Hello,

We sell motors and drives online to small machine builders and to people refitting older machines. We need a 200 W AC servo motor with a holding brake and an absolute encoder, 30,000 a year, at no more than 95 euros each from the factory.

It must give 0.637 Nm continuously at 3000 rpm and 2.23 Nm at peak, and run to 6000 rpm. Our 200 V drives supply 1.8 A continuously and 6.5 A at peak, and expect a 20-bit position. The turn count must survive on a 3.6 V battery when power is off. With its 24 V off, the brake must hold the rated torque on a vertical axis. It may draw 0.3 A.

It replaces motors on the usual 60 mm square flange: spigot 50 h7 by 3 mm, four 5.5 mm holes on a 70 mm circle, and a 14 h6 shaft standing out 30 mm, with a 5 mm keyway for a key 14 mm long and an M5 thread in its end. Customers fit M5 cap screws from behind the flange with an ordinary key. Belts pull 245 N sideways, 5 mm from the shaft's tip, and couplings push or pull 74 N.

Behind the flange we have 135 mm, and 45 mm from the shaft's centre to the top of the power connector, cable plugs aside. Mass is at most 1.7 kg. Machines are dusty and wet: IP65 with both plugs on, the shaft opening excepted. The continuous rating is for 40 °C air, bolted to an aluminium plate of 250 × 250 × 6 mm.

Most returns come from parcels that were dropped and from plugs forced in wrongly or shaken loose. A boxed motor must still read its position and hold after a 1 m drop, and each plug must fit one way and stay put.

We expect an established small-motor maker: winding, press, machining and test shops, with regular suppliers of forgings, mouldings, sheet enclosures, castings, powder metal, springs, extrusions, tube work, plating and electronics.

Regards,
Product manager, motion

# The design

**1. What the brief fixes**

- Torque: 200 W at 3000 rpm is 0.637 Nm. At the stator's 17 mm bore radius, the peak of 2.23 Nm is 131 N round the air gap.
- Shaft: the front bearing's middle lies 32.7 mm behind the belt load, and the bearings are 83.3 mm apart. The front one carries 245 × 116 / 83.3 = 341 N, the rear one 96 N.
- Room: a 60 mm square less the mounting screws. The body is a cross with corner reliefs of 5.5 mm radius round the screws, so an 8.5 mm M5 head and its key pass along its whole length.

**2. Brake between stator and rear bearing**

From the front come flange and bearing, stator, brake, rear bearing, encoder. The brake could sit behind the rear bearing, where it is easier to reach. It is 28 mm long, so the code disc would overhang by that much more. Here the disc runs 12 mm behind the bearing's rear face.

The rear bearing is the fixed one. Fixing the front one would let the disc move by the difference in growth of aluminium and steel: 11e-6 × 95 mm × 60 K = 0.06 mm, of an optical gap of only 0.2 mm. The rear 6001 is held by a lip and a retainer outside, and by a shoulder and a circlip inside, so a dropped parcel cannot drive the disc into the grating through a loose bearing. A wave washer pushes the front 6202 with 100 N. This exceeds the 74 N pull, so the shaft does not shift through its play.

**3. A motor wound in twelve open pieces**

Twelve slots and ten poles give 60 cogging steps a turn; eight poles would give 24 larger ones. Two magnet rows set 3° apart, half a step, cancel most of what remains.

A one-piece stator saves joints, but a winding needle must then pass slot openings of about 1.4 mm and keep room for itself between coils. We wind twelve separate teeth in close layers and close them into a ring 55 mm across and 25 mm long. Each has 76 turns of 0.375 mm wire.

The turns are a balance. At 0.45 Nm/A cold, rated torque takes 1.42 A, or an estimated 1.6 A warm. At 6000 rpm the motor makes 0.45 × 628 / √3 = 163 V between lines. More turns save current but use up the drive's voltage.

The rotor is 33 mm across, with a 0.5 mm gap. At 6000 rpm each 1.4 g magnet pulls outward with about 8 N. Magnets are bonded and then banded with glass fibre.

**4. An extruded frame among cast housings**

One casting from flange to encoder would be 89 mm long. A draft of 0.7° leans it 1.1 mm a side, where the wall over the stator is only 2.0 mm at its thinnest. So the stator gets its own frame, sawn from an extrusion and shrunk on with 0.09 mm; 0.04 mm remains at 100 °C. The short housings are die-cast: at 95 euros a motor, milling them from solid is too dear, and a casting leaves only the working faces to machine.

Four M3 tie screws, 95 mm long, clamp the stack into the flange. Spring pins clock the housings.

**5. A brake that holds but should not stop**

Six springs of 20 N, coiled from 0.63 mm wire, clamp a friction disc on two faces at a mean radius of 16.7 mm: 2 × 0.35 × 120 × 0.0167 = 1.40 Nm. At a poor friction of 0.21 it is 0.84 Nm, and 0.76 Nm if springs this small come out 10% weak. Springs of 16 N would then hold only 0.61 Nm, less than the rated torque, and let a vertical axis drop. A permanent-magnet brake would be stiffer, but needs its coil current matched to the magnet to release. Springs need only enough pull.

The coil has 96 ohms: 0.25 A at 24 V. Hot and at 21.6 V, we estimate 245 N over the new gap of 0.12 mm. With wear the pull falls as the square of the gap, plus 0.1 mm for the iron: at 0.21 mm it is 245 × (0.22 / 0.31)² = 123 N, just above the springs' 120 N. Spacers graded in length set that gap.

**6. Power past the brake without loose leads**

The brake is 51 mm across in a room that narrows to 52.4 mm, so a 1.3 mm lead cannot pass outside it. A loose lead in a notch could reach the turning disc. Three rigid pins in a moulded bar therefore run through a bay in the brake's rings. The brake coil ends on two more pins, and one five-way plug meets all five. Its leads lie in a chamber walled off from the encoder.

**7. Twenty bits**

A magnet on the shaft's end with one sensor is cheaper, but gives one sine a turn to divide by 1,048,576. A glass disc with 512 lines needs each line divided by 2048. Light from an LED passes a lens, the disc and a grating to a photodiode array. A ring magnet in the hub is meant for the battery-backed turn count, whose sensor is not in the model yet.

**8. Sealing and plugs**

O-rings of 1 mm cord seal four joints in grooves that leave them 0.81 mm, a squeeze of 19%. The joint between frame and wiring housing takes flange sealant, the connectors gaskets. At the shaft, a collar of 19.4 mm runs in a 20.5 mm opening; a rubber lip would add drag, and the brief excepts this place. The power shroud has a notched corner and the encoder socket a key. Screws hold both cable plugs.

**Making**

- Die-cast A380, turned and drilled: front flange, left bare; wiring housing, centre plate and brake housing, painted. Their outsides have 0.7 to 1° of draft.
- Stamped M400-50A: 600 stator and 50 rotor laminations, interlocked in the die by half-sheared pegs.
- Moulded PBT-GF30: insulators, phase bar, bobbin, lead plug, connectors, cover. The encoder base is PPS-GF40, as it carries the optics.
- Turned: C45 shaft, its seats ground; stainless collar; free-cutting steel yoke and spacers; aluminium encoder hub.
- Pressed sheet: bearing retainer, armature, fixed plate, balance rings. The fixed plate's screw holes are drilled, since only 1.25 mm remains to the rim of a 2.8 mm plate.
- Sintered steel brake hub, whose square and keyway come from the die. Friction disc of phenolic (bakelite) compound, pressed hot, then faced and broached.
- Tie screws headed and rolled, as 95 mm is not a stock length. Brake springs coiled.
- PET slot liners formed hot; NBR grommet and connector gasket moulded; foam socket gasket die-cut; FR4 boards.
- Bought: bearings, magnets, O-rings, contacts, optical parts, keys, pins and standard screws.

**Assembly and service**

1. Wind the teeth, close the ring, solder the wiring board, shrink on the frame, fit the wiring housing and cast in resin.
2. Press the packs on the shaft, bond and band the magnets, balance, fit front bearing and collar.
3. Fit the flange, stand the shaft on an anvil and guide the stator down over the magnets with a jig.
4. Fit centre plate and brake hub.
5. Build the brake into its housing round a gauge hub and prove the gap. Press it on, held open by 24 V; fit tie screws and circlip.
6. Fit encoder base, shim and hub. Centre the disc on the turning shaft, then align the board on its signals.
7. Screw down the earth lug, push in the lead plug and close the cover.

Four screws open the cover. The leads have 30 mm spare, to unplug them. Brake work means dismantling and realigning the encoder.

**Check against the brief**

- Torque, speed and drive current: to be tested. Estimates are 1.6 A rated and 5.8 A peak.
- 245 N: met in the shaft, at 25 MPa in the undercut at the front bearing's rear end (7.6 Nm on 14.5 mm): even tripled for the notch, 75 MPa is far below the 250 MPa or so that C45 bears in rotating bending; bearing life is to be tested. 74 N: met; the 100 N preload outweighs a pull, and the lip behind the rear bearing takes a push.
- Flange, spigot, shaft and screw access: met, with a spigot of 49.99 × 3 mm, 5.5 mm holes on 70 mm, a shaft of 13.995 × 30 mm with 5 × 14 mm keyway and M5, and reliefs of 5.5 mm radius round 8.5 mm heads.
- Length behind the face: met, 120 of 135 mm. Connector height: met, 40.1 of 45 mm. Mass: met, 1.5 of 1.7 kg.
- Brake current: met, 24 / 96 = 0.25 A of 0.3 A. Holding torque: to be tested; at low friction the margin is about 32%, or 19% with springs 10% weak.
- 20-bit position and turn count on battery: missed so far. A circuit that divides each line by 2048, and a sensor and counter for the ring magnet that run on the battery, must still be designed and placed on the encoder board. The model has neither.
- IP65 and the 1 m drop: to be tested.
- Plugs: fitting one way is met, by the shroud's 4.6 mm corner notch and the socket's 0.8 mm key; whether the key withstands a forced plug is to be tested. Both have holes for holding screws; their hold under vibration is to be tested.
- Rating at 40 °C: to be tested. The plastic cover keeps heat in; we estimate 81 °C at the encoder board on an anodised plate and 93 °C on a bare one, so its parts are graded for 105 °C.
- 95 euros at 30,000 a year: not costed; the pieces and assembly must be priced before release. Casting, stamping, sintering and the moulded cover serve it.

Weak spots still open: the braked shaft rocks about 1.25°, because the disc must float on its hub and the armature on its spacers. We must ask the buyer whether his axes allow this; if not, both fits must be closer. The magnet can no longer lift the springs once wear opens the gap beyond about 0.21 mm, so the brake must not be used for stopping. A power cut on a moving axis still does so: how many such stops the 0.09 mm of wear allows must be worked out and put to the buyer. The open shaft gap relies on the front bearing's own seal.

design.py (build123d, millimetres) builds the pieces and their assembly, and ends with product, the parts list, where each made piece names the folder of its shop programs. Its other words: bodies: what moves as one, the first standing still; joins: how the copies of a body hold; joints: a tree, each at 0 in the pose drawn; after: joints that move first; stops: copies that meet at the end of a range; springs: their two ends; cables: drawn only; order: each copy with the way it comes from, and how far; show: about six seconds of the product at work; stands: false if it is held, hung or bolted down; mounted: what a wall, door or bench holds; in_place: wound, tied or threaded where it sits; carries: the load of its use; yearly: how many are made in a year; spec: the ratings, loads, sizes and flows of such a product; drives: what moves each axis; tools: tool points with their payload. Part 1 of 3:

FILE: design.py
"""AC servo motor, 200 W, 60 mm flange, with holding brake and absolute encoder.

The pieces are drawn with z along the shaft, toward the rear, and y up; angles are those seen from the rear.
Z_... is a distance behind the mounting face.
"""
import math

from build123d import *


# Standard faces: 60 mm servo flange, spigot 50 h7, shaft 14 h6, keyway DIN 6885
SIDE = 60
CORNER_R = 5
FLANGE_T = 6
MOUNT_PCD = 70
MOUNT_HOLE = 5.5
SPIGOT_D = 49.99
SPIGOT_H = 3
SHAFT_D = 13.995
SHAFT_OUT = 30
KEYWAY_W = 5
KEYWAY_DEPTH = 3
KEYWAY_L = 14
KEYWAY_ANGLE = -3
END_THREAD = 5
END_THREAD_L = 8
END_DRILL_L = 12
END_SINK_D = 5.8

# Body
Z_FRAME = 9
Z_WIRING = 43
Z_PLATE = 53
Z_HOUSING = 57
Z_COVER = 98
LENGTH = 120
FRAME_L = Z_WIRING - Z_FRAME
WIRING_L = Z_PLATE - Z_WIRING
PLATE_L = Z_HOUSING - Z_PLATE
HOUSING_L = Z_COVER - Z_HOUSING
COVER_L = LENGTH - Z_COVER
RELIEF_R = 5.5  # room for the mounting screws and their key
EDGE_R = 1.4
SEAM = 0.3  # chamfer at the joints of the body
LEAD_IN = 0.5
EDGE_BREAK = 0.3
DRAFT = 1
LONG_DRAFT = 0.7
CORE_DRAFT = 3
NECK_INSET = 0.15  # the flange's neck carries on its plate's draft
CAST_R = 0.8
MOULD_R = 0.4
TIE_PCD = 63
TIE_ANGLE = 31
TIE_HOLE = 3.4
TIE_L = 95
TIE_HEAD = (5.5, 3)
TIE_KEY = (2.5, 1.6)
TIE_THREAD_L = 10
TIE_SHANK = 2.7  # the thread is rolled up from this wire
LOBE_PIN = (4, 3.5, 10)  # cores in the brake housing's lobes: mouth, end, deep
COVER_SCREW_ANGLE = 90 - TIE_ANGLE
RECESS_W = 16
RECESS_L = 5
RECESS_DEPTH = 1.5
Z_RECESS = 48
PITCH = {2.5: 0.45, 3: 0.5, 5: 0.8}

# Registers between the housings, each with an O-ring 52 x 1
REGISTER_BORE = 54.02
REGISTER_D = 53.98
COVER_REGISTER_D = 53.8  # with room for a moulded bore
REGISTER_L = 3.2
REGISTER_ID = 50.4
GROOVE_D = 52.4
GROOVE_W = 1.4
GROOVE_AT = 1.5  # from the shoulder to the groove's middle
BODY_RING = (52, 1)

# The wiring housing's spigot in the frame, and the pins that clock each housing to the next
FRAME_MOUTH = 57.22
FRAME_SPIGOT = (57.18, 2.5)
DOWEL = (2, 16, 0.4)  # ISO 8752: diameter, length, wall
DOWEL_SLIP = 2.1
DOWEL_OUT = 6
DOWEL_ROOM = 0.5  # under its end

# Shaft opening
MOUTH_D = 25.5
MOUTH_DEPTH = 2
THROAT_D = 20.5
COLLAR_D = 19.4
COLLAR_BORE = 15.04  # bonded on
Z_COLLAR = MOUTH_DEPTH - SPIGOT_H

# Bearings 6202 and 6001: bore, outside, width, inner ring's outside, outer ring's inside
FRONT_BEARING = (15, 35, 11, 21.4, 29)
REAR_BEARING = (12, 28, 8, 17.1, 23.5)
FRONT_SEAT = 35.015
REAR_SEAT = 28.01
SHIM = (25, 35, 0.5)
WAVE_OD = 34.6
WAVE_ID = 29
WAVE_T = 0.5
WAVE_HIGH = 1.7
Z_FRONT_BEARING = SHIM[2] + WAVE_HIGH
Z_REAR_BEARING = 87
FLANGE_POCKET = (20.2, 25.2, 2.5)  # inner and outer radius, floor
FLANGE_RIB = 2.5
Z_FLANGE_RIB = 10.7  # the ribs stop short of the end windings
BEARING_NIP = 0.15  # the rear bearing stands out of its seat, so that the retainer clamps the narrowest ring
CLIP_T = 1
CLIP_GROOVE = 11.5
CLIP_SLOT = 1.1

# Stator: 12 segments, each tooth wound in close layers, 4 coils a phase in star, 0.45 N m/A cold
SLOTS = 12
STATOR_D = 55
STATOR_BORE = 34
FRAME_BORE = 54.91  # shrink fit, still 0.04 tight at 100 C
SHEET = 0.5
SHEETS = 50
STACK = SHEET * SHEETS
Z_STACK = 18.5
STACK_ROOM = (55.2, 0.8)  # the wiring housing's bore, and the spare length behind a tall stack and all that stands on it
INTERLOCK = (1.2, 0.25)  # half-sheared pegs, each pressed into the pit of the next sheet
INTERLOCK_GRIP = 0.02
STATOR_INTERLOCKS = [(20.6, 0), (25.7, -3), (25.7, 3)]
STATOR_KEY = (2, 6)
KEY_PLAY = 0.04
YOKE_X = 24.1
TOOTH_W = 4.8
NECK_X = 18.3
SHOE_X = 17.3
SHOE_W = 7.4
RIB_AT = 26.2
RIB_R = 0.6
RIB_PLAY = 0.02
PUNCH_R = 0.25
PEG_X = 24.9
PEG_D = 1.3
PEG_L = 2
LINER_T = 0.25
LINER_R = 0.25  # inside its folds
LINER_LAP = 1.5  # past each end of the stack
LINER_L = STACK + 2 * LINER_LAP
LINER_LIP = 1.9
FLAP_END = 17.9  # along the slot's middle
FLAP_GAP = 0.02  # from the slot's middle
PLINTH_H = LINER_LAP + 0.1
PLINTH_W = 12.6
BRIDGE_T = 2.3
BRIDGE_R = 0.8
CHEEK_T = 1.2
CHEEK_H = 6  # with the wiring board's rests
OUTER_CHEEK_H = CHEEK_H - STACK_ROOM[1]
BOARD_REST = (0.7, 1.8)  # thick, wide; on a tall stack the rests pass inside the centre plate's register
BOARD_RESTS = [(24.3, side * 2.1) for side in (-1, 1)]
INNER_CHEEK_H = 4.8
OUTER_CHEEK_W = 12.4
INNER_CHEEK_W = 8.4
CHEEK_GAP = 2  # the wire's way in
INSULATOR_X = 26.1
COIL_X = (18.6, YOKE_X - LINER_T)
COIL_BUILD = (2.05, 3.45)
COIL_TURNS = 76
COIL_OHMS = 0.92
WIRE_D = 0.375  # 0.434 at most over its grade 2 enamel
TERMINAL_R = 23.1
TERMINAL_ANGLE = 7.5
RESIN_D = (34.3, 53.96)
RESIN_CAP = (49.5, 2.5)  # diameter and height, over the wiring board's live pads
RESIN_STEP = (36.4, 5)  # diameter and height; it clears the front bearing
WIRING_BOARD = (35.2, 49.2, 1.2)
TERMINAL_HOLE = 0.7
Z_WIRING_BOARD = Z_STACK + STACK + CHEEK_H

# Rotor: 10 poles, two rows half a cogging period apart, air gap 0.5
POLES = 10
STAGGER = 360 / math.lcm(SLOTS, POLES) / 2
CORE_D = 28
CORE_BORE = 17
CORE_RIB = (0.7, 0.5)  # wide, high
CORE_KEY = (2.94, 7.8)  # wide, radius of its end
CORE_GROOVE = (3, 7.6)  # in the shaft: wide, radius of its floor
INTERLOCK_PCD = 23
INTERLOCK_HOLE = 1.8  # in the balance rings
BOND = 0.03
MAGNET_SPAN = 32
MAGNET_T = 2.3
MAGNET_EDGE = 0.85
ROTOR_D = 33
BALANCE_D = 32.5
BALANCE_T = 3
Z_CORE_SEAT = Z_STACK - BALANCE_T

# At 120 C and 21.6 V the magnet pulls 245 N over the new gap, and still lifts the springs over one worn to 0.21
BRAKE_D = 51
BRAKE_PILOT = 51.1
BRAKE_PILOT_L = 3
BRAKE_PCD = 43.5
BRAKE_HOLE = 3.4
BRAKE_SCREW_L = 35
BRAKE_GAP = 0.12  # set within 0.02 by spacers that are graded in length, chosen to the measured disc and armature
RETAINER_D = 50.6
RETAINER_T = 1.5
RETAINER_BORE = 24.5
YOKE_L = 19
YOKE_BORE = 16
COIL_ROOM = (25, 38.8, 15.8)  # inside, outside, deep
BOBBIN_L = 15.6
BOBBIN_WALL = 1
BOBBIN_RIM = 0.9
BOBBIN_R = BOBBIN_WALL / 2  # between barrel and rims; the bore's mouths have one wall more
BOBBIN_PLAY = 0.2
BRAKE_COIL_D = 38.2
SPRINGS = 6
SPRING_PCD = 45
SPRING_D = 3.8
SPRING_WIRE = 0.63  # with 10 working coils, 20 N at SPRING_L
SPRING_COILS = 10
SPRING_L = 11
SPRING_FREE = 15
SPRING_POCKET = 4
ARMATURE_T = 2.8
ARMATURE_BORE = 16
ARMATURE_NOTCH = 5.1
NOTCH_RELIEF = 0.5  # so that only the notches' flanks touch the spacers
DISC_D = 36.5
DISC_T = 3
DISC_PLAY = 0.12
DISC_BOSS = (29, 2)
DISC_RELIEF = 0.3  # inside the friction ring
FIXED_D = 49.4
FIXED_T = 2.8
FIXED_BORE = 30
SPACER_D = 5
SPACER_BORE = 3.2
SPACER_L = DISC_T + ARMATURE_T + BRAKE_GAP
HUB_FLATS = 20
HUB_CORNER = 3
HUB_BORE = 15
HUB_L = 7.2
HUB_LEAD = 0.8
HUB_LAND = 0.15  # at the foot of the lead-in, so that the punch has no feather edge
HUB_KEY = (6, 3, 1.8, 1.4)  # DIN 6885: long, square, deep in the shaft, deep in the hub
Z_RETAINER = Z_REAR_BEARING - RETAINER_T
Z_YOKE = Z_RETAINER - YOKE_L
Z_BOBBIN = Z_YOKE + COIL_ROOM[2] - BOBBIN_L
Z_FIXED = Z_YOKE - SPACER_L - FIXED_T
Z_DISC = Z_FIXED + FIXED_T
Z_ARMATURE = Z_DISC + DISC_T
Z_HUB = 56
Z_KEY = Z_HUB + 4.2

# Phases and brake reach the rear as rigid, sheathed pins on one arc, where the lead plug meets them
WAY_R = 21.6
PHASE_ANGLE = 83
PHASE_STEP = 15
PHASE_ANGLES = [PHASE_ANGLE + k * PHASE_STEP for k in (-1, 0, 1)]  # W, V, U
BRAKE_PIN_ANGLES = [114, 122]
WAY_SPAN = (PHASE_ANGLES[0], BRAKE_PIN_ANGLES[1])
BAY_W = 5.4  # in the brake's rings
BAR_W = 3.6
BAR_SLOT = 4.2  # in the centre plate, which steadies the bar
BAR_TAIL = 0.3  # under the wiring board
SILO_D = 2.6
LUG_W = 6
LUG_END = 23.1
BRAKE_PIN_L = 13
PLUG_W = 4.7
PLUG_MOUTH = 2.9
DECK_SLOT = 6.2
GROMMET_SQUEEZE = 0.2
LEAD_D = 1.3
SLIGHT_DRAFT = 0.6
Z_BAR = Z_WIRING_BOARD + RESIN_CAP[1]
Z_PLUG = 83
Z_SILO_END = 88
Z_PIN_END = 92.2
Z_PLUG_WEB = 92.8
Z_PLUG_END = 101.3
STATOR_ANGLE = PHASE_ANGLE - 90
BRAKE_ANGLE = 157
SPRING_ANGLES = (139, 172)
EARTH_ANGLE = 52

# Crimp contacts: a collar bears on one side of the housing's web, and two lances catch on the other
CONTACT_D = 1.5
CONTACT_HOLE = 1.56
CONTACT_WEB = 2
CONTACT_COLLAR = (1.9, 0.6)
CONTACT_CRIMP = (1.7, 3.6)
CONTACT_ROOM = 2
LANCE = (1.6, 0.8, 0.15, 0.38)  # long, wide, thick, out
POWER_PIN_L = 7
EARTH_PIN_L = 8.5  # it makes first and breaks last
SOCKET_L = 6.5

# Centre plate and brake housing inside, from their own front faces
WEB = (0, 2.5)
WEB_HOLE = 18
DECK = Z_REAR_BEARING + BEARING_NIP - Z_HOUSING
DECK_T = 4
BRAKE_ROOM = (53.4, 52.4)  # diameter at the mouth and at the deck
BOSS_D = 33.2
LIP_D = 23
LIP_T = 2
BOSS_END = Z_REAR_BEARING + REAR_BEARING[2] + LIP_T - Z_HOUSING
PAD_W = 6.5
PAD_END = DECK + 6.5
POST_PAD = 6
TAP_L = 6.5
TAP_DRILL_L = 8

# Shaft behind the flange: diameter and where it ends
JOURNAL_D = 15.008
SHOULDER_D = 20
KNURL_D = 17.04
NECK_D = 16.4
HUB_SEAT_D = 15.02
Z_HUB_SEAT = 65.8
WAIST_D = 14.5
REAR_JOURNAL_D = 12.007
Z_STUB = 97
STUB_D = 7.99
Z_SHAFT_END = 104.8
STUB_THREAD_L = 8
STUB_DRILL_L = 10.5
STUB_SINK_D = 3.6
UNDERCUT = 0.25
Z_SHOULDER = Z_FRONT_BEARING + FRONT_BEARING[2]
Z_CLIP = Z_REAR_BEARING + REAR_BEARING[2]

# Encoder
Z_BASE = Z_HOUSING + BOSS_END
BASE_D = 37.6
BASE_WALL = 1.5
BASE_FLOOR = 1.8
BASE_H = 14.5
BASE_BORE = 19
BASE_PILOT = (22.9, 1.5)
POST_PCD = 39
POST_D = 5.8
POST_HOLE = 2.8
POST_ANGLES = (21, 144, 262)
BOARD_PEG = (1.2, 1.4, 18)  # diameter, length, radius of its place
BOARD_PEG_ANGLES = (180, 320)
TRACK_R = 13.6
OPTIC_ANGLE = 200
LED_CAN = (4.7, 2.7, 5.4, 0.25)  # TO-46: diameter and height, then those of its flange
LED_SEAT = 2  # the flange's upper face
LED_TOWER = (7.8, 8)
LED_SLOT = (4, 1.7)
LED_PITCH = 2.54
LENS = (6, 0.8, 2.5)  # diameter, thickness at the rim and in the middle; the LED's chip lies in its focus
LENS_SEAT = 7.2
BEAM_D = 5.4
LED_PLUG_R = 20.8
LED_HEADER = (3.2, 5.4, 4.3)
LED_PLUG = (2, 4.2, 5)
LED_PLUG_KEY = 0.6
LED_PLUG_PITCH = 1.5
HUB_SHIM = (3, 6, 0.5)  # graded, to set the gap between disc and grating to 0.2
ENCODER_HUB_D = 13
ENCODER_HUB_BORE = 8
ENCODER_HUB_SEAT = 7
ENCODER_HUB_WEB = 1.5
DISC_SEAT = (20, 7.5, 9)  # diameter, from, to
NOSE_D = 14.8  # leaves the disc room to be centred on its own track
CODE_DISC = (15, 32, 1)
COUNT_MAGNET = (8, 12, 3)
MAGNET_POCKET = 12.15
ENCODER_HUB_L = ENCODER_HUB_SEAT + ENCODER_HUB_WEB + COUNT_MAGNET[2]
Z_ENCODER_HUB = Z_SHAFT_END + HUB_SHIM[2] - ENCODER_HUB_SEAT
Z_COUNT_MAGNET = Z_ENCODER_HUB + ENCODER_HUB_SEAT + ENCODER_HUB_WEB
DETECTOR = (5.5, 7, 2.5)
GRATING = (3, 4, 0.5)  # wholly inside the beam
BOARD_D = 45
BOARD_T = 1.6
BOARD_HOLE = 3.1  # with room to align the read head
PEG_HOLE = 1.8
Z_BOARD = Z_BASE + BASE_H
SMALL_SCREW_L = 20

# The power leads' chamber, walled off from the encoder by the base and two ribs of the cover
CHAMBER = (34, 131)  # the ribs' angles
CHAMBER_RIB = 1.2
SCREEN_H = 20.6
SCREEN_LAP = 2  # degrees past each rib
BOARD_NOTCH = (16.9, 31, 134)  # radius, from, to
STOP_RIB_R = 22.8  # this rib shuts the lead plug in
Z_RIBS = Z_PLUG_END + 0.3
Z_STOP_RIB = Z_RIBS + STACK_ROOM[1]  # the plug seats on the phase bar, and so stands further back on a tall stack

# Encoder socket
SOCKET_AT = (0, -8.2)
SOCKET_D = 12
SOCKET_HOLE = 13
SOCKET_FOOT = (18, 2.9)
SOCKET_MOUTH = 9.6
SOCKET_FLOOR = 1.8
SOCKET_PCD = 5.4
SOCKET_KEY = (1.4, 0.8)
SOCKET_GASKET_T = 3  # squeezed to 2
PLUG_SCREWS = [(SOCKET_AT[0] + side * 12.2, SOCKET_AT[1]) for side in (-1, 1)]  # they hold the encoder cable's plug
PLUG_BOSS = (4.6, 3.3)
PLUG_HOLE_L = 4.5
Z_SOCKET = Z_BOARD + BOARD_T
PIN_D = 1
PIN_L = 9
PIN_TAIL = 2.6  # under the socket
PIN_HOLE = 1.2

# Cover
COVER_BORE = 54.05
COVER_END = 2
COVER_INSET = 0.35
COVER_EDGE_R = 0.5
HEAD_ROOM_R = 3.05
HEAD_POCKET_R = 3.15  # at the mouth; the pocket's sides lean, since the mould's halves shut on them
HEAD_POCKET_L = 3.3
NOTCH_L = 7
LOBE_CORE = (3.4, 60.4)  # diameter, circle of their places
SEAT_Y = 29.3
TOE_PAD = (9, 4)  # wide, and its depth under the seat
CONNECTOR_BOSS = (4.6, 21.3, 15.6)  # wide, inner end, front end
PILOT_HOLE = 1.75

# Power connector: x to the right, y to the rear, z up
CONNECTOR_X = 7.2
Z_CONNECTOR = 107.8
FOOT = (19.6, -6.6, 10.8, 3.2)  # wide, front, rear, thick
LEDGE = ((-6, 4.6), (6.5, 6.4))  # where it starts and ends to rise, and its height there
LEDGE_L = 6
SHROUD = (17, 10, 10.8)
SHROUD_WALL = 1
SHROUD_KEY = 4.6
SHROUD_RIB = (8, 0.6)
PLUG_POST = (4.4, 9)  # wide and high, for the screw that holds the power cable's plug
TAB_SCREWS = ((-5, 8.4), (5, 8.4))
TAB_HOLE = 2.5
TAB_SCREW_L = 9.5
# Each phase, the earth and the brake's pair have a walled cell: 5.5 through air and over 7 along the surface from a phase to the brake
POWER_PINS = [(-5, -2.2), (0, -2.2), (5, -2.2), (2.6, 2.2), (5.5, 2.2)]  # W, V, U, brake
EARTH_PIN = (-1.3, 2.2)
CELL_WALLS = [(-2.5, -1), (2.5, -1), (0.75, 1)]  # across each row: its place, and the row's side
CELL_WALL = 0.9
CELL_TOP = 9.8
PIN_FLOOR = 2.8
# A neck stands in the cover's window. Slid forward, its toe hooks under the cover's wall and holds the foot's front edge down
NECK = (14.8, 8.2, 5.2)
NECK_PLAY = 0.15
TOE = (7, 0.8, -2.25)  # wide, long, its middle's place
GASKET_W = 1
GASKET_T = 1.5
GASKET_ROOM = (1.4, 1.2)  # a rebate round the window: wide, deep
WINDOW = (NECK[0] + 2 * NECK_PLAY, NECK[1] + TOE[1] + 2 * NECK_PLAY)

UP = (Align.CENTER, Align.CENTER, Align.MIN)
DOWN = (Align.CENTER, Align.CENTER, Align.MAX)


def polar(radius, angle):
    return radius * math.cos(math.radians(angle)), radius * math.sin(math.radians(angle))


def circle_of(pcd, count, first=0):
    return [polar(pcd / 2, first + 360 * k / count) for k in range(count)]


def slope(angle):
    return math.tan(math.radians(angle))


MOUNTS = circle_of(MOUNT_PCD, 4, 45)
TIES = circle_of(TIE_PCD, 4, TIE_ANGLE)
COVER_SCREWS = circle_of(TIE_PCD, 4, COVER_SCREW_ANGLE)
BRAKE_SCREWS = circle_of(BRAKE_PCD, 3, BRAKE_ANGLE)
SPRING_PLACES = [place for first in SPRING_ANGLES for place in circle_of(SPRING_PCD, SPRINGS // 2, first)]
POSTS = [polar(POST_PCD / 2, a) for a in POST_ANGLES]
EARTH = polar(BRAKE_PCD / 2, EARTH_ANGLE)
UPPER_DOWEL, LOWER_DOWEL = COVER_SCREWS[0], COVER_SCREWS[2]
TOOTH_ANGLES = [STATOR_ANGLE + 360 * k / SLOTS for k in range(SLOTS)]
STATOR_KEY_AT = polar(STATOR_D / 2, TOOTH_ANGLES[1])
ROTOR_INTERLOCKS = circle_of(INTERLOCK_PCD, POLES // 2, STAGGER / 2 + 360 / POLES)
TERMINALS = [polar(TERMINAL_R, a + side * TERMINAL_ANGLE) for a in TOOTH_ANGLES for side in (-1, 1)]
PHASE_PINS = [polar(WAY_R, a) for a in PHASE_ANGLES]
BRAKE_PINS = [polar(WAY_R, a) for a in BRAKE_PIN_ANGLES]
LUG_ANGLE = sum(BRAKE_PIN_ANGLES) / 2
LUG_SPAN = [a - LUG_ANGLE for a in BRAKE_PIN_ANGLES]
STAR_PAD = polar(TERMINAL_R, TOOTH_ANGLES[10])  # for testing the winding
BOARD_PEGS = [polar(BOARD_PEG[2], a) for a in BOARD_PEG_ANGLES]
OPTIC = polar(TRACK_R, OPTIC_ANGLE)
LED_PADS = [polar(LED_PLUG_R, OPTIC_ANGLE + side * math.degrees(LED_PLUG_PITCH / 2 / LED_PLUG_R)) for side in (-1, 1)]
SOCKET_WAYS = [*circle_of(SOCKET_PCD, 6), (0, 0)]
SOCKET_PINS = [(SOCKET_AT[0] + x, SOCKET_AT[1] + y) for x, y in SOCKET_WAYS]


# ---------------------------------------------------------------- sketches and bodies that several pieces share


def half_section(*points):
    """(radius, z) corners of a turned shape."""
    with BuildSketch(Plane.XZ) as section:
        Polygon(*points, align=None)
    return section.sketch


def ring(inside, outside, z=0):
    with BuildSketch(Plane.XY.offset(z)) as sketch:
        Circle(outside / 2)
        Circle(inside / 2, mode=Mode.SUBTRACT)
    return sketch.sketch


def plate(wide, long, radius, at=(0, 0)):
    with BuildSketch() as sketch:
        with Locations(at):
            RectangleRounded(wide, long, radius)
    return sketch.sketch


def drafted(sketch, start, end, angle):
    """The sketch at z = start, narrowing toward z = end."""
    base = Plane((0, 0, start), z_dir=(0, 0, end - start))
    prisms = [Solid.extrude(face.moved(Pos(0, 0, start)), (0, 0, end - start)) for face in sketch.faces()]
    return [prism.draft([f for f in prism.faces() if abs(f.normal_at().Z) < 0.5], base, angle) for prism in prisms]


def rim(part, z):
    """The outer edges of the largest flat face at z."""
    faces = part.faces().filter_by(Plane.XY).filter_by_position(Axis.Z, z - 0.01, z + 0.01)
    return faces.sort_by(SortBy.AREA)[-1].outer_wire().edges()


def circles(part, *corners):
    """The edges that the (radius, z) corners of a turned shape leave."""
    return [e for e in part.edges().filter_by(GeomType.CIRCLE) for r, z in corners if abs(e.radius - r) < 0.01 and (e.arc_center - Vector(0, 0, z)).length < 0.01]


def body_outline(inset=0):
    with BuildSketch() as outline:
        Rectangle(SIDE - 2 * inset, SIDE - 2 * inset)
        corner = MOUNTS[0][0] - RELIEF_R + SIDE / 2
        with GridLocations(2 * corner, 2 * corner, 2, 2):
            RectangleRounded(SIDE + 2 * inset, SIDE + 2 * inset, RELIEF_R + inset, mode=Mode.SUBTRACT)
        fillet([v for v in outline.vertices() if max(abs(v.X), abs(v.Y)) > SIDE / 2 - inset - 0.01], EDGE_R - inset)
    return outline.sketch


def register(z, way, d=REGISTER_D):
    """A spigot's outside from its shoulder at z to its end, with the O-ring's groove."""
    r, root = d / 2, GROOVE_D / 2
    near, far = GROOVE_AT - GROOVE_W / 2, GROOVE_AT + GROOVE_W / 2
    run = [(r, 0), (r, near), (root, near), (root, far), (r, far), (r, REGISTER_L - EDGE_BREAK), (r - EDGE_BREAK, REGISTER_L)]
    return [(radius, z + way * along) for radius, along in run]


def tapped(d, thread, drilled):
    """A blind tapped hole from z = 0 downward."""
    core = (d - PITCH[d]) / 2
    with BuildPart() as hole:
        revolve(half_section((0, 0), (d / 2, 0), (d / 2, -thread), (core, -thread), (core, -drilled), (0, -drilled - core * slope(20))))
    return hole.part


def arc_slot(span, wide):
    """A slot along the pins' arc, between two angles."""
    with BuildSketch() as slot:
        SlotArc(Edge.make_circle(WAY_R, start_angle=span[0], end_angle=span[1]), wide)
    return slot.sketch


def sector(inside, outside, start, end):
    """Part of a ring, by its radii and angles."""
    with BuildSketch() as piece:
        with BuildLine():
            for radius in inside, outside:
                CenterArc((0, 0), radius, start, end - start)
            for angle in start, end:
                Line(polar(inside, angle), polar(outside, angle))
        make_face()
    return piece.sketch


def bay_edge(wide=BAY_W):
    """The bay for the pins and their plug: in from the rim, along the arc, and out again."""
    start, end = WAY_SPAN
    flanks = [[Rot(0, 0, a) * Pos(r, side * wide / 2) for r in (BRAKE_D / 2 + BAY_W, WAY_R)] for a, side in ((start, -1), (end, 1))]
    (mouth, first), (leave, last) = [[place.position for place in flank] for flank in flanks]
    with BuildLine() as edge:
        Line(mouth, first)
        RadiusArc(first, polar(WAY_R - wide / 2, start), wide / 2)
        CenterArc((0, 0), WAY_R - wide / 2, start, end - start)
        RadiusArc(polar(WAY_R - wide / 2, end), last, wide / 2)
        Line(last, leave)
    return edge.wire()


def brake_outline(bore, outside=BRAKE_D):
    """A brake part's ring, with the bay."""
    edge = bay_edge()
    with BuildSketch() as outline:
        add(ring(bore, outside))
        with BuildLine():
            add(edge)
            Line(edge @ 0, edge @ 1)
        make_face(mode=Mode.SUBTRACT)
    return outline.sketch


def interlocked(outline, places):
    """A sheet with half-sheared pegs above and their pits below."""
    d, high = INTERLOCK
    with BuildPart() as sheet:
        extrude(outline, SHEET, dir=(0, 0, 1))
        with Locations(*[(x, y, SHEET) for x, y in places]):
            Cylinder((d + INTERLOCK_GRIP) / 2, high, align=UP)
        with Locations(*places):
            Cylinder(d / 2, high, align=UP, mode=Mode.SUBTRACT)
    return sheet.part


# ---------------------------------------------------------------- housings


def flange_pockets():
    inner, outer, floor = FLANGE_POCKET
    with BuildSketch() as mouths:
        add(ring(2 * inner, 2 * outer))
        Rectangle(SIDE, FLANGE_RIB, rotation=45, mode=Mode.SUBTRACT)
        Rectangle(SIDE, FLANGE_RIB, rotation=-45, mode=Mode.SUBTRACT)
        fillet(mouths.vertices(), 2.5 * CAST_R)
    with BuildPart() as pockets:
        add(drafted(mouths.sketch, Z_FRAME + REGISTER_L + 1, floor, CORE_DRAFT))
        fillet(pockets.edges().group_by(Axis.Z)[0], CAST_R)
        add(drafted(ring(2 * inner, 2 * outer), Z_FRAME + REGISTER_L + 1, Z_FLANGE_RIB, CORE_DRAFT))
    return pockets.part


def make_front_flange():
    end, spigot, seat = Z_FRAME + REGISTER_L, SPIGOT_D / 2, FRONT_SEAT / 2
    with BuildPart() as flange:
        add(drafted(plate(SIDE, SIDE, CORNER_R), 0, FLANGE_T, DRAFT))
        add(drafted(body_outline(NECK_INSET), FLANGE_T, Z_FRAME, DRAFT))
        revolve(half_section((0, 0), (spigot, 0), (spigot, EDGE_BREAK - SPIGOT_H), (spigot - EDGE_BREAK, -SPIGOT_H), (0, -SPIGOT_H)))
        revolve(half_section((0, Z_FRAME), *register(Z_FRAME, 1), (0, end)))
        revolve(half_section((0, -SPIGOT_H), (MOUTH_D / 2, -SPIGOT_H), (MOUTH_D / 2, Z_COLLAR), (THROAT_D / 2, Z_COLLAR), (THROAT_D / 2, 0),
                             (seat, 0), (seat, end - LEAD_IN), (seat + LEAD_IN, end), (0, end)), mode=Mode.SUBTRACT)
        add(flange_pockets(), mode=Mode.SUBTRACT)
        with Locations(Plane.XY.reverse()):
            with Locations(*[(x, -y) for x, y in MOUNTS]):
                CounterSinkHole(MOUNT_HOLE / 2, MOUNT_HOLE / 2 + EDGE_BREAK, FLANGE_T, 90)
            with Locations(*[(x, -y) for x, y in TIES]):
                CounterSinkHole(3 / 2, 3 / 2 + EDGE_BREAK, Z_FRAME, 90)
        with Locations((*LOWER_DOWEL, Z_FRAME)):
            Cylinder(DOWEL_SLIP / 2, DOWEL_OUT + DOWEL_ROOM, align=DOWN, mode=Mode.SUBTRACT)
    return flange.part


MOUTH_FLOOR = FRAME_L - FRAME_SPIGOT[1] - 0.2
DOWEL_IN = DOWEL[1] - DOWEL_OUT


def make_stator_frame():
    front, seat, mouth, step = REGISTER_BORE / 2, FRAME_BORE / 2, FRAME_MOUTH / 2, Z_STACK - Z_FRAME
    with BuildPart() as frame:
        extrude(body_outline(), FRAME_L)
        chamfer(rim(frame.part, FRAME_L), SEAM)
        revolve(half_section((0, 0), (front + LEAD_IN, 0), (front, LEAD_IN), (front, step), (seat, step), (seat, MOUTH_FLOOR - EDGE_BREAK),
                             (seat + EDGE_BREAK, MOUTH_FLOOR), (mouth, MOUTH_FLOOR), (mouth, FRAME_L), (0, FRAME_L)), mode=Mode.SUBTRACT)
        with Locations(*TIES):
            Hole(TIE_HOLE / 2)
        with Locations(LOWER_DOWEL, (*UPPER_DOWEL, FRAME_L - DOWEL_IN)):
            Cylinder(DOWEL[0] / 2, DOWEL_IN, align=UP, mode=Mode.SUBTRACT)
        with Locations((*STATOR_KEY_AT, MOUTH_FLOOR)):
            Cylinder((STATOR_KEY[0] + KEY_PLAY) / 2, STATOR_KEY[1], align=DOWN, mode=Mode.SUBTRACT)
    return frame.part


def top_recess(out=0):
    """The recess in the wiring housing's top; out carries it on above the face."""
    on_top = Plane((0, SIDE / 2, Z_RECESS - Z_WIRING), x_dir=(1, 0, 0), z_dir=(0, 1, 0))
    grow = 2 * out * slope(CORE_DRAFT)
    return on_top * drafted(plate(RECESS_W + grow, RECESS_L + grow, CAST_R + grow / 2), out, -RECESS_DEPTH, CORE_DRAFT)[0]


STACK_LEDGE = Z_STACK + STACK + STACK_ROOM[1] - Z_WIRING


def make_wiring_housing():
    room, bore, spigot, tip = STACK_ROOM[0] / 2, REGISTER_BORE / 2, FRAME_SPIGOT[0] / 2, -FRAME_SPIGOT[1]
    with BuildPart() as housing:
        add(drafted(body_outline(), 0, WIRING_L, DRAFT))
        chamfer(rim(housing.part, WIRING_L), SEAM)
        revolve(half_section((0, 0), (spigot, 0), (spigot, tip + EDGE_BREAK), (spigot - EDGE_BREAK, tip), (0, tip)))
        revolve(half_section((0, tip), (room, tip), (room, STACK_LEDGE), (bore, STACK_LEDGE), (bore, WIRING_L - LEAD_IN),
                             (bore + LEAD_IN, WIRING_L), (0, WIRING_L)), mode=Mode.SUBTRACT)
        add(top_recess(), mode=Mode.SUBTRACT)
        with Locations(*TIES):
            Hole(TIE_HOLE / 2)
        with Locations(UPPER_DOWEL, LOWER_DOWEL):
            Hole(DOWEL_SLIP / 2)
    return housing.part


def plate_rooms():
    """What is cored out of the centre plate: both sides of its web, the shaft's hole and the phase bar's slot."""
    mouth, front, rear = REGISTER_ID / 2, -REGISTER_L - 1, PLATE_L + REGISTER_L + 1
    with BuildPart() as rooms:
        for start, floor in (front, WEB[0]), (rear, WEB[1]):
            revolve(half_section((0, start), (mouth, start), (mouth - abs(floor - start) * slope(CORE_DRAFT), floor), (0, floor)))
        fillet(rooms.edges().filter_by(GeomType.CIRCLE).filter_by_position(Axis.Z, *WEB), CAST_R)
        with Locations((0, 0, WEB[0])):
            Cone(WEB_HOLE / 2, WEB_HOLE / 2 + 0.2, WEB[1] - WEB[0], align=UP)
        add(drafted(arc_slot(PHASE_ANGLES[::2], BAR_SLOT), WEB[1], WEB[0], CORE_DRAFT))
    return rooms.part


def make_centre_plate():
    with BuildPart() as centre:
        add(drafted(body_outline(), 0, PLATE_L, DRAFT))
        chamfer(rim(centre.part, PLATE_L), SEAM)
        revolve(half_section((0, 0), *register(0, -1), (0, -REGISTER_L)))
        revolve(half_section((0, PLATE_L), *register(PLATE_L, 1), (0, PLATE_L + REGISTER_L)))
        add(plate_rooms(), mode=Mode.SUBTRACT)
        with Locations(*TIES):
            Hole(TIE_HOLE / 2)
        with Locations(LOWER_DOWEL):
            Hole(DOWEL[0] / 2)
    return centre.part


def encoder_room(stock=0):
    """What is cored out of the brake housing's rear, round the bearing's boss and the screws' pads."""
    floor, mouth, top = DECK + DECK_T, HOUSING_L + REGISTER_L + 1, BOSS_END + stock
    wall, boss = REGISTER_ID / 2, BOSS_D / 2
    with BuildSketch() as pads:
        with Locations(*[Rot(0, 0, a) * Pos(BRAKE_PCD / 2, 0) for a in (EARTH_ANGLE, BRAKE_ANGLE, BRAKE_ANGLE + 120, BRAKE_ANGLE + 240)]):
            Rectangle(2 * PAD_W, PAD_W + 0.3)
    with BuildSketch() as post_pads:
        with Locations(*[Rot(0, 0, a) * Pos(POST_PCD / 2 - POST_PAD / 2, 0) for a in POST_ANGLES]):
            SlotCenterToCenter(POST_PAD, POST_PAD + 0.4)
    with BuildPart() as room:
        revolve(half_section((0, mouth), (wall, mouth), (wall - (mouth - floor) * slope(CORE_DRAFT - 0.5), floor),
                             (boss + (top - floor) * slope(CORE_DRAFT - 0.5), floor), (boss, top), (0, top)))
        fillet(room.edges().filter_by(GeomType.CIRCLE).group_by(Axis.Z)[0], CAST_R)
        add(drafted(pads.sketch, floor, PAD_END, CORE_DRAFT + 1), mode=Mode.SUBTRACT)
        add(drafted(post_pads.sketch, floor, top, CORE_DRAFT), mode=Mode.SUBTRACT)
    return room.part


LOBE_PINS = [place for place in (*TIES, *COVER_SCREWS) if place != LOWER_DOWEL]


def make_brake_housing():
    bore, pilot, seat, lip = REGISTER_BORE / 2, BRAKE_PILOT / 2, REAR_SEAT / 2, LIP_D / 2
    step, shelf = REGISTER_L + LEAD_IN, DECK - BRAKE_PILOT_L
    with BuildPart() as housing:
        add(drafted(body_outline(), 0, HOUSING_L, LONG_DRAFT))
        chamfer(rim(housing.part, HOUSING_L), SEAM)
        revolve(half_section((0, HOUSING_L), *register(HOUSING_L, 1, COVER_REGISTER_D), (0, HOUSING_L + REGISTER_L)))
        revolve(half_section((0, 0), (bore + LEAD_IN, 0), (bore, LEAD_IN), (bore, step), (BRAKE_ROOM[0] / 2, step), (BRAKE_ROOM[1] / 2, shelf),
                             (pilot + EDGE_BREAK, shelf), (pilot, shelf + EDGE_BREAK), (pilot, DECK), (seat + LEAD_IN, DECK), (seat, DECK + LEAD_IN),
                             (seat, BOSS_END - LIP_T), (lip, BOSS_END - LIP_T), (lip, BOSS_END), (0, BOSS_END)), mode=Mode.SUBTRACT)
        add(encoder_room(), mode=Mode.SUBTRACT)
        with Locations(*LOBE_PINS):
            Cone(LOBE_PIN[0] / 2, LOBE_PIN[1] / 2, LOBE_PIN[2], align=UP, mode=Mode.SUBTRACT)
        with Locations(LOWER_DOWEL):
            Cylinder(DOWEL_SLIP / 2, DOWEL_OUT + DOWEL_ROOM, align=UP, mode=Mode.SUBTRACT)
        with Locations(*TIES):
            Hole(TIE_HOLE / 2)
        with Locations(*[(x, y, PAD_END) for x, y in (*BRAKE_SCREWS, EARTH)]):
            Cylinder(3 / 2, PAD_END - DECK, align=DOWN, mode=Mode.SUBTRACT)
        extrude(Pos(0, 0, DECK) * arc_slot(WAY_SPAN, DECK_SLOT), BOSS_END - DECK, dir=(0, 0, 1), mode=Mode.SUBTRACT)
        small = tapped(2.5, TAP_L, TAP_DRILL_L)
        with Locations(*[(x, y, BOSS_END) for x, y in POSTS], *[(x, y, HOUSING_L) for x, y in COVER_SCREWS]):
            add(small, mode=Mode.SUBTRACT)
    return housing.part


def head_rooms(angle, radius):
    """Room for four screw heads, open toward the nearest flat and relief."""
    x, y = polar(TIE_PCD / 2, angle)
    with BuildSketch() as rooms:
        with Locations(*[Rot(0, 0, 90 * k) * Pos(x + radius / 2, y + radius / 2) for k in range(4)]):
            RectangleRounded(3 * radius, 3 * radius, radius)
    return rooms.sketch


def head_pockets():
    """Over the tie screws' heads, in the cover's front face."""
    return drafted(head_rooms(TIE_ANGLE, HEAD_POCKET_R), 0, HEAD_POCKET_L, CORE_DRAFT)


def pilot_hole(deep):
    """For a screw of 2.2 that cuts its own thread, from z = 0 downward."""
    with BuildPart() as hole:
        Cone(PILOT_HOLE / 2 - deep * slope(0.6), PILOT_HOLE / 2, deep, align=DOWN)
    return hole.part


def on_seat():
    """The power connector's seat on the cover."""
    return Plane((-CONNECTOR_X, SEAT_Y, Z_CONNECTOR - Z_COVER), x_dir=(-1, 0, 0), z_dir=(0, 1, 0))


def cover_outside():
    with BuildPart() as skin:
        add(drafted(body_outline(COVER_INSET), 0, COVER_L, LONG_DRAFT))
        fillet(rim(skin.part, COVER_L), COVER_EDGE_R)
        add(drafted(head_rooms(COVER_SCREW_ANGLE, HEAD_ROOM_R), COVER_L, COVER_L - NOTCH_L, DRAFT), mode=Mode.SUBTRACT)
        with Locations(*[(x, y, COVER_L) for x, y in PLUG_SCREWS]):
            add(pilot_hole(PLUG_HOLE_L), mode=Mode.SUBTRACT)
    return skin.part


def cover_rib(start, angle):
    """From the radius start out into the cover's wall."""
    with BuildSketch() as rib:
        with Locations(Rot(0, 0, angle) * Pos(start, 0)):
            Rectangle(COVER_BORE / 2 + 1 - start, CHAMBER_RIB, align=(Align.MIN, Align.CENTER))
    return rib.sketch


def cover_room():
    bore, depth, ribs = COVER_BORE / 2, COVER_L - COVER_END, Z_RIBS - Z_COVER
    wide, inner, front = CONNECTOR_BOSS
    toe = Z_CONNECTOR - NECK[1] / 2 - Z_COVER
    pad = SEAT_Y - TOE_PAD[1] - (depth - toe) * slope(SLIGHT_DRAFT)
    with BuildSketch() as webs:
        for angle in CHAMBER:
            add(cover_rib(BASE_D / 2 + 0.1, angle))
        with Locations((-CONNECTOR_X - TOE[2], pad)):
            Rectangle(TOE_PAD[0], TOE_PAD[1], align=(Align.CENTER, Align.MIN))
    with BuildPart() as room:
        revolve(half_section((0, 0), (bore + LEAD_IN, 0), (bore, LEAD_IN), (bore - depth * slope(LONG_DRAFT), depth), (0, depth)))
        fillet(rim(room.part, depth), COVER_END / 2)
        add(drafted(webs.sketch, depth, ribs, SLIGHT_DRAFT), mode=Mode.SUBTRACT)
        add(drafted(cover_rib(STOP_RIB_R, PHASE_ANGLE - PHASE_STEP / 2), depth, Z_STOP_RIB - Z_COVER, SLIGHT_DRAFT), mode=Mode.SUBTRACT)
        for x, _ in TAB_SCREWS:
            add(drafted(plate(wide, 2 * wide, 1, (-CONNECTOR_X - x, inner + wide)), depth, front, DRAFT), mode=Mode.SUBTRACT)
        with Locations(*[(x, y, depth) for x, y in PLUG_SCREWS]):
            Cone(PLUG_BOSS[0] / 2 - PLUG_BOSS[1] * slope(DRAFT), PLUG_BOSS[0] / 2, PLUG_BOSS[1], align=DOWN, mode=Mode.SUBTRACT)
    return room.part


def round_window(out):
    """The cover's window, grown all round."""
    return plate(WINDOW[0] + 2 * out, WINDOW[1] + 2 * out, 0.8 + out, (0, TOE[1] / 2))


def cover_seat(out=1):
    """The flat, gasket's rebate, window and screw holes under the power connector."""
    room, rear = 0.4 + 2 * out * slope(DRAFT), LENGTH + 2 - Z_CONNECTOR
    with BuildPart() as seat:
        add(drafted(plate(FOOT[0] + room, rear - FOOT[1] + room, 1 + room / 2, (0, (rear + FOOT[1]) / 2)), out, 0, DRAFT))
        add(drafted(round_window(GASKET_ROOM[0]), 0, -GASKET_ROOM[1], DRAFT))
        add(drafted(round_window(0), 0, -8, SLIGHT_DRAFT))
        with Locations(*TAB_SCREWS):
            add(pilot_hole(TAB_SCREW_L - FOOT[3] + 0.7))
    return on_seat() * seat.part


def make_encoder_cover():
    cored = COVER_L - COVER_END - HEAD_POCKET_L
    with BuildPart() as cover:
        add(cover_outside())
        add(cover_room(), mode=Mode.SUBTRACT)
        add(cover_seat(), mode=Mode.SUBTRACT)
        add(head_pockets(), mode=Mode.SUBTRACT)
        with Locations(*[(x, y, HEAD_POCKET_L) for x, y in [polar(LOBE_CORE[1] / 2, TIE_ANGLE + 90 * k) for k in (0, 2, 3)]]):  # the window takes the fourth's place
            Cone(LOBE_CORE[0] / 2, LOBE_CORE[0] / 2 - cored * slope(LONG_DRAFT), cored, align=UP, mode=Mode.SUBTRACT)
        with Locations(*COVER_SCREWS):
            Cone(POST_HOLE / 2 + 0.2, POST_HOLE / 2, COVER_L - NOTCH_L, align=UP, mode=Mode.SUBTRACT)
        with Locations((*SOCKET_AT, COVER_L - COVER_END)):
            Cone(SOCKET_HOLE / 2 + 0.1, SOCKET_HOLE / 2, COVER_END, align=UP, mode=Mode.SUBTRACT)
    return cover.part


def make_tie_screw():
    """An ISO 4762 M3 head on a length that isn't stocked."""
    wire, start = TIE_SHANK / 2, TIE_THREAD_L - TIE_L
    with BuildPart() as screw:
        revolve(half_section((0, -TIE_L), (1.15, -TIE_L), (1.5, 0.35 - TIE_L), (1.5, start), (wire, start), (wire, -0.2), (wire + 0.2, 0),
                             (TIE_HEAD[0] / 2, 0), (TIE_HEAD[0] / 2, TIE_HEAD[1] - EDGE_BREAK), (TIE_HEAD[0] / 2 - EDGE_BREAK, TIE_HEAD[1]), (0, TIE_HEAD[1])))
        with BuildSketch(Plane.XY.offset(TIE_HEAD[1])):
            RegularPolygon(TIE_KEY[0] / 2, 6, major_radius=False)
        extrude(amount=-TIE_KEY[1], mode=Mode.SUBTRACT)
    return screw.part


# ---------------------------------------------------------------- stator


def stator_outline():
    """One T-shaped segment, its tooth along x, with a rib on one edge of the yoke, a groove on the other, and a notch for the key in its back."""
    half = 180 / SLOTS
    tip = math.sqrt((STATOR_BORE / 2) ** 2 - (SHOE_W / 2) ** 2)
    side = [polar(STATOR_D / 2, half), (YOKE_X, YOKE_X * slope(half)), (YOKE_X, TOOTH_W / 2), (NECK_X, TOOTH_W / 2), (SHOE_X, SHOE_W / 2), (tip, SHOE_W / 2)]
    other = [(x, -y) for x, y in side]
    with BuildSketch() as outline:
        with BuildLine():
            Polyline(*side)
            ThreePointArc(side[-1], (STATOR_BORE / 2, 0), other[-1])
            Polyline(*other)
            ThreePointArc(other[0], (STATOR_D / 2, 0), side[0])
        make_face()
        fillet([v for v in outline.vertices() if abs(v.Y) < SHOE_W / 2 + 0.01], PUNCH_R)
        with Locations(polar(RIB_AT, half)):
            Circle(RIB_R)
        with Locations(polar(RIB_AT, -half)):
            Circle(RIB_R + RIB_PLAY, mode=Mode.SUBTRACT)
        with Locations((STATOR_D / 2, 0)):
            Circle((STATOR_KEY[0] + KEY_PLAY) / 2, mode=Mode.SUBTRACT)
        with Locations((PEG_X, 0)):
            Circle(PEG_D / 2, mode=Mode.SUBTRACT)
    return outline.sketch


def make_stator_lamination():
    return interlocked(stator_outline(), STATOR_INTERLOCKS)


def make_insulator():
    """Its plinth carries the iron's outline on, behind the liners' laps."""
    inner, outer = COIL_X
    shoe = inner - CHEEK_T
    side = [(INSULATOR_X, PLINTH_W / 2), (YOKE_X, PLINTH_W / 2), (YOKE_X, TOOTH_W / 2), (NECK_X, TOOTH_W / 2), (shoe, TOOTH_W / 2 + (NECK_X - shoe) * slope(LINER_BEND))]
    with BuildSketch() as plinth:
        Polygon(*side, *[(x, -y) for x, y in side[::-1]], align=None)
    with BuildSketch(Plane.YZ.offset(inner - CHEEK_T / 2)) as saddle:
        Rectangle(TOOTH_W, BRIDGE_T, align=(Align.CENTER, Align.MIN))
        fillet(saddle.vertices().group_by(Axis.Y)[-1], BRIDGE_R)
    with BuildSketch() as cheeks:
        with Locations(*[(outer + CHEEK_T / 2, way * (OUTER_CHEEK_W + CHEEK_GAP) / 4) for way in (-1, 1)]):
            RectangleRounded(CHEEK_T, (OUTER_CHEEK_W - CHEEK_GAP) / 2, 0.3)
    with BuildPart() as insulator:
        extrude(plinth.sketch, PLINTH_H, dir=(0, 0, 1))
        extrude(saddle.sketch, outer - inner + CHEEK_T)
        add(drafted(cheeks.sketch, PLINTH_H, OUTER_CHEEK_H, DRAFT))
        for place in BOARD_RESTS:
            add(drafted(plate(*BOARD_REST, 0.3, place), OUTER_CHEEK_H, CHEEK_H, DRAFT))
        add(drafted(plate(CHEEK_T, INNER_CHEEK_W, 0.3, (inner - CHEEK_T / 2, 0)), PLINTH_H, INNER_CHEEK_H, DRAFT))
        with Locations((PEG_X, 0)):
            Cone(PEG_D / 2 - 0.1, PEG_D / 2 - 0.06, PEG_L, align=DOWN)
        with Locations(*STATOR_INTERLOCKS):
            Cylinder(INTERLOCK[0] / 2 + 0.15, INTERLOCK[1] + 0.1, align=UP, mode=Mode.SUBTRACT)
    return insulator.part


LINER_BEND = math.degrees(math.atan2((SHOE_W - TOOTH_W) / 2, NECK_X - SHOE_X))


def liner_corners():
    """The middle of the film: along the back of the shoe, the tooth's flank and the yoke, then back along the slot's middle."""
    half, lip = 180 / SLOTS, polar(LINER_LIP, 180 - LINER_BEND)
    x, y = YOKE_X - LINER_T / 2, (TOOTH_W + LINER_T) / 2
    neck, off = NECK_X + LINER_T / 2 * slope(LINER_BEND / 2), FLAP_GAP + LINER_T / 2
    tip = (Rot(0, 0, half) * Pos(FLAP_END, -off)).position
    return [(neck + lip[0], y + lip[1]), (neck, y), (x, y), (x, tip.Y + (x - tip.X) * slope(half)), (tip.X, tip.Y)]


def film(corners):
    with BuildLine() as middle:
        FilletPolyline(*corners, radius=LINER_R + LINER_T / 2)
    with BuildSketch(Plane.XY.offset(-LINER_L / 2)) as section:
        add(middle.line.edges(), mode=Mode.ADD)
        trace(line_width=LINER_T)
    with BuildPart() as liner:
        extrude(section.sketch, LINER_L, dir=(0, 0, 1))
    return liner.part


def make_slot_liner():
    """It wraps one side of the coil. The flap, closed after winding, parts it from the next phase."""
    return film(liner_corners())


def make_coil():
    """Its turns lie in layers, deeper toward the yoke; both wire ends stand up to the wiring board."""
    wide, long = TOOTH_W + 2 * LINER_T, STACK + 2 * BRIDGE_T
    (inner, outer), (least, most) = COIL_X, COIL_BUILD
    crest = most - (most - least) * LINER_R / (outer - inner)
    with BuildPart() as coil:
        for mode, sections in ((Mode.ADD, [(inner, least), (outer - LINER_R, crest), (outer, crest - LINER_R)]),
                               (Mode.SUBTRACT, [(inner, 0), (outer - LINER_R / 2, 0), (outer, LINER_R / 2)])):
            for x, build in sections:
                with BuildSketch(Plane.YZ.offset(x)):
                    RectangleRounded(wide + 2 * build, long + 2 * build, BRIDGE_R + build)
            loft(ruled=True, mode=mode)
        with Locations(*[(*polar(TERMINAL_R, side * TERMINAL_ANGLE), long / 2) for side in (-1, 1)]):
            Cylinder(WIRE_D / 2, CHEEK_H - BRIDGE_T + WIRING_BOARD[2] + 0.6, align=UP)
    return coil.part

def make_stator_resin():
    """Cast under vacuum round the end windings and the wiring board. It fills the slots too, where only their openings are drawn"""
    coil, insulator = make_coil(), make_insulator()
    ends = [Pos(0, 0, STACK / 2) * insulator, Rot(180, 0, 0) * Pos(0, 0, STACK / 2) * insulator]
    foot, top, opening = STACK / 2 + PLINTH_H, STACK / 2 + CHEEK_H, FLAP_END - 0.3 - RESIN_D[0] / 2
    with BuildPart() as resin:
        extrude(ring(*RESIN_D, foot), top - foot)
        extrude(ring(*RESIN_D, -foot), foot - top)
        extrude(ring(STATOR_BORE, RESIN_STEP[0], -top), CHEEK_H - RESIN_STEP[1], mode=Mode.SUBTRACT)
        extrude(ring(RESIN_D[0], RESIN_CAP[0], top), RESIN_CAP[1])
        extrude(ring(*WIRING_BOARD[:2], top), WIRING_BOARD[2], mode=Mode.SUBTRACT)
        with Locations(*[(x, y, top) for x, y in PHASE_PINS]):
            Cylinder(SILO_D / 2, RESIN_CAP[1], align=UP, mode=Mode.SUBTRACT)
            Cylinder(PIN_D / 2, BAR_TAIL, align=DOWN, mode=Mode.SUBTRACT)
        with PolarLocations((RESIN_D[0] + opening) / 2, SLOTS, STATOR_ANGLE + 180 / SLOTS):
            Box(opening, 1, 2 * foot)
        with PolarLocations(0, SLOTS, STATOR_ANGLE):
            for wound in (*ends, coil):
                add(wound, mode=Mode.SUBTRACT)
    return resin.part


def make_wiring_board():
    with BuildPart() as board:
        extrude(ring(*WIRING_BOARD[:2]), WIRING_BOARD[2])
        with Locations(*TERMINALS):
            Hole(TERMINAL_HOLE / 2)
        with Locations(*PHASE_PINS, STAR_PAD):
            Hole(PIN_HOLE / 2)
    return board.part


BAR_FOOT = RESIN_CAP[1] - WIRING_BOARD[2]
Z_PHASE_PIN = Z_WIRING_BOARD - BAR_TAIL
PHASE_PIN_L = round(Z_PIN_END - Z_PHASE_PIN)


def make_phase_bar():
    """It sheathes the three phase pins through the brake. Its feet stand on the wiring board, in the resin."""
    long, silo = Z_PLUG - Z_BAR, Z_SILO_END - Z_PLUG
    with BuildPart() as bar:
        add(drafted(arc_slot(PHASE_ANGLES[::2], BAR_W), 0, long, SLIGHT_DRAFT))
        with Locations(*PHASE_PINS):
            Cylinder(SILO_D / 2, BAR_FOOT, align=DOWN)
        with Locations(*[(x, y, long) for x, y in PHASE_PINS]):
            Cone(SILO_D / 2 + silo * slope(SLIGHT_DRAFT), SILO_D / 2, silo, align=UP)
        with Locations(*PHASE_PINS):
            Hole(PIN_D / 2)
    return bar.part


# ---------------------------------------------------------------- rotor

# Each length of the shaft from the shoulder outward: diameter, where it ends, its lead-in
FRONT_STEPS = [(SHOULDER_D, Z_SHOULDER, EDGE_BREAK), (JOURNAL_D, Z_COLLAR - LEAD_IN, (JOURNAL_D - SHAFT_D) / 2), (SHAFT_D, -SHAFT_OUT, LEAD_IN)]
REAR_STEPS = [(SHOULDER_D, Z_CORE_SEAT, EDGE_BREAK), (KNURL_D, Z_STACK + STACK + BALANCE_T + 1, (KNURL_D - NECK_D) / 2), (NECK_D, Z_HUB, 0.1),
              (HUB_SEAT_D, Z_HUB_SEAT, (HUB_SEAT_D - WAIST_D) / 2), (WAIST_D, Z_REAR_BEARING, 0.2), (REAR_JOURNAL_D, Z_STUB, EDGE_BREAK), (STUB_D, Z_SHAFT_END, EDGE_BREAK)]
# The grinding wheel's run-outs and the circlip's groove: diameter and front flank
SHAFT_GROOVES = [(JOURNAL_D - 2 * UNDERCUT, Z_SHOULDER - CLIP_SLOT), (KNURL_D - 2 * UNDERCUT, Z_CORE_SEAT), (HUB_SEAT_D - 2 * UNDERCUT, Z_HUB),
                 (REAR_JOURNAL_D - 2 * UNDERCUT, Z_REAR_BEARING), (CLIP_GROOVE, Z_CLIP)]


def stepped(steps, way):
    """(radius, z) corners of a stepped shaft, from its thickest part to its end."""
    points = []
    for (d, z, lead), after in zip(steps, [*steps[1:], None]):
        points += [(d / 2, z - way * lead), (d / 2 - lead, z)]
        if after and d / 2 - lead - after[0] / 2 > 0.001:
            points.append((after[0] / 2, z))
    return points


def make_shaft():
    long, wide, deep, _ = HUB_KEY
    with BuildPart() as shaft:
        revolve(half_section((0, -SHAFT_OUT), *stepped(FRONT_STEPS, -1)[::-1], *stepped(REAR_STEPS, 1), (0, Z_SHAFT_END)))
        for d, z in SHAFT_GROOVES:
            extrude(ring(d, SHOULDER_D, z), CLIP_SLOT, mode=Mode.SUBTRACT)
        with BuildSketch(Plane.YZ.offset(SHAFT_D / 2 - KEYWAY_DEPTH)):
            with Locations((0, -SHAFT_OUT)):
                SlotCenterToCenter(2 * KEYWAY_L, KEYWAY_W, rotation=90)
        extrude(amount=KEYWAY_DEPTH, mode=Mode.SUBTRACT)
        with BuildSketch(Plane.YZ.offset(HUB_BORE / 2 - deep)):
            with Locations((0, Z_KEY)):
                SlotOverall(long, wide, rotation=90)
        extrude(amount=wide, mode=Mode.SUBTRACT)
        with BuildSketch(Plane.YZ.offset(CORE_GROOVE[1])):
            with Locations((0, (Z_STACK + Z_HUB) / 2)):
                SlotCenterToCenter(Z_HUB - Z_STACK, CORE_GROOVE[0], rotation=90)
        extrude(amount=CORE_GROOVE[0], mode=Mode.SUBTRACT)
        add(Location((0, 0, -SHAFT_OUT), (180, 0, 0)) * tapped(END_THREAD, END_THREAD_L + 1, END_DRILL_L), mode=Mode.SUBTRACT)
        add(Pos(0, 0, Z_SHAFT_END) * tapped(3, STUB_THREAD_L, STUB_DRILL_L), mode=Mode.SUBTRACT)
        with Locations((0, 0, -SHAFT_OUT)):
            Cone(END_SINK_D / 2, 0, END_SINK_D / 2 / slope(30), align=UP, mode=Mode.SUBTRACT)
        with Locations((0, 0, Z_SHAFT_END)):
            Cone(0, STUB_SINK_D / 2, STUB_SINK_D / 2 / slope(30), align=DOWN, mode=Mode.SUBTRACT)
    return shaft.part


def make_shaft_collar():
    bore, long = COLLAR_BORE / 2, Z_FRONT_BEARING - Z_COLLAR
    with BuildPart() as collar:
        revolve(half_section((bore, 0), (COLLAR_D / 2 - 0.2, 0), (COLLAR_D / 2, 0.2), (COLLAR_D / 2, long), (bore + EDGE_BREAK, long), (bore, long - EDGE_BREAK)))
    return collar.part


def rotor_outline():
    """Its key lies half the stagger off a pole, so a pack that is turned over gives the other row."""
    wide, end = CORE_KEY
    with BuildSketch() as outline:
        add(ring(CORE_BORE, CORE_D))
        with PolarLocations(CORE_D / 2, POLES, STAGGER / 2 + 180 / POLES):
            RectangleRounded(2 * CORE_RIB[1], CORE_RIB[0], PUNCH_R)
        with Locations((end, 0)):
            RectangleRounded(wide, wide, PUNCH_R, align=(Align.MIN, Align.CENTER))
    return outline.sketch


def make_rotor_lamination():
    return interlocked(rotor_outline(), ROTOR_INTERLOCKS)


def make_balance_ring():
    """Shuts the magnets in at each end. It is spot-drilled as each rotor's balancing asks"""
    with BuildPart() as balance:
        extrude(ring(CORE_BORE, BALANCE_D), BALANCE_T)
        with Locations(*ROTOR_INTERLOCKS):
            Hole(INTERLOCK_HOLE / 2)
    return balance.part


def make_magnet():
    """Crowned, so that its field is nearly a sine."""
    seat, half = CORE_D / 2 + BOND, MAGNET_SPAN / 2
    with BuildPart() as magnet:
        with BuildSketch():
            with BuildLine():
                ThreePointArc(polar(seat, -half), (seat, 0), polar(seat, half))
                Line(polar(seat, half), polar(seat + MAGNET_EDGE, half))
                ThreePointArc(polar(seat + MAGNET_EDGE, half), (seat + MAGNET_T, 0), polar(seat + MAGNET_EDGE, -half))
                Line(polar(seat + MAGNET_EDGE, -half), polar(seat, -half))
            make_face()
        extrude(amount=STACK / 2, dir=(0, 0, 1))
    return magnet.part


def make_magnet_band():
    with BuildPart() as band:
        extrude(ring(CORE_D + 2 * (BOND + MAGNET_T), ROTOR_D), STACK)
    return band.part


# ---------------------------------------------------------------- brake


def make_bearing_retainer():
    with BuildPart() as retainer:
        extrude(brake_outline(RETAINER_BORE, RETAINER_D), RETAINER_T)
        with Locations(*BRAKE_SCREWS):
            Hole(BRAKE_HOLE / 2)
    return retainer.part
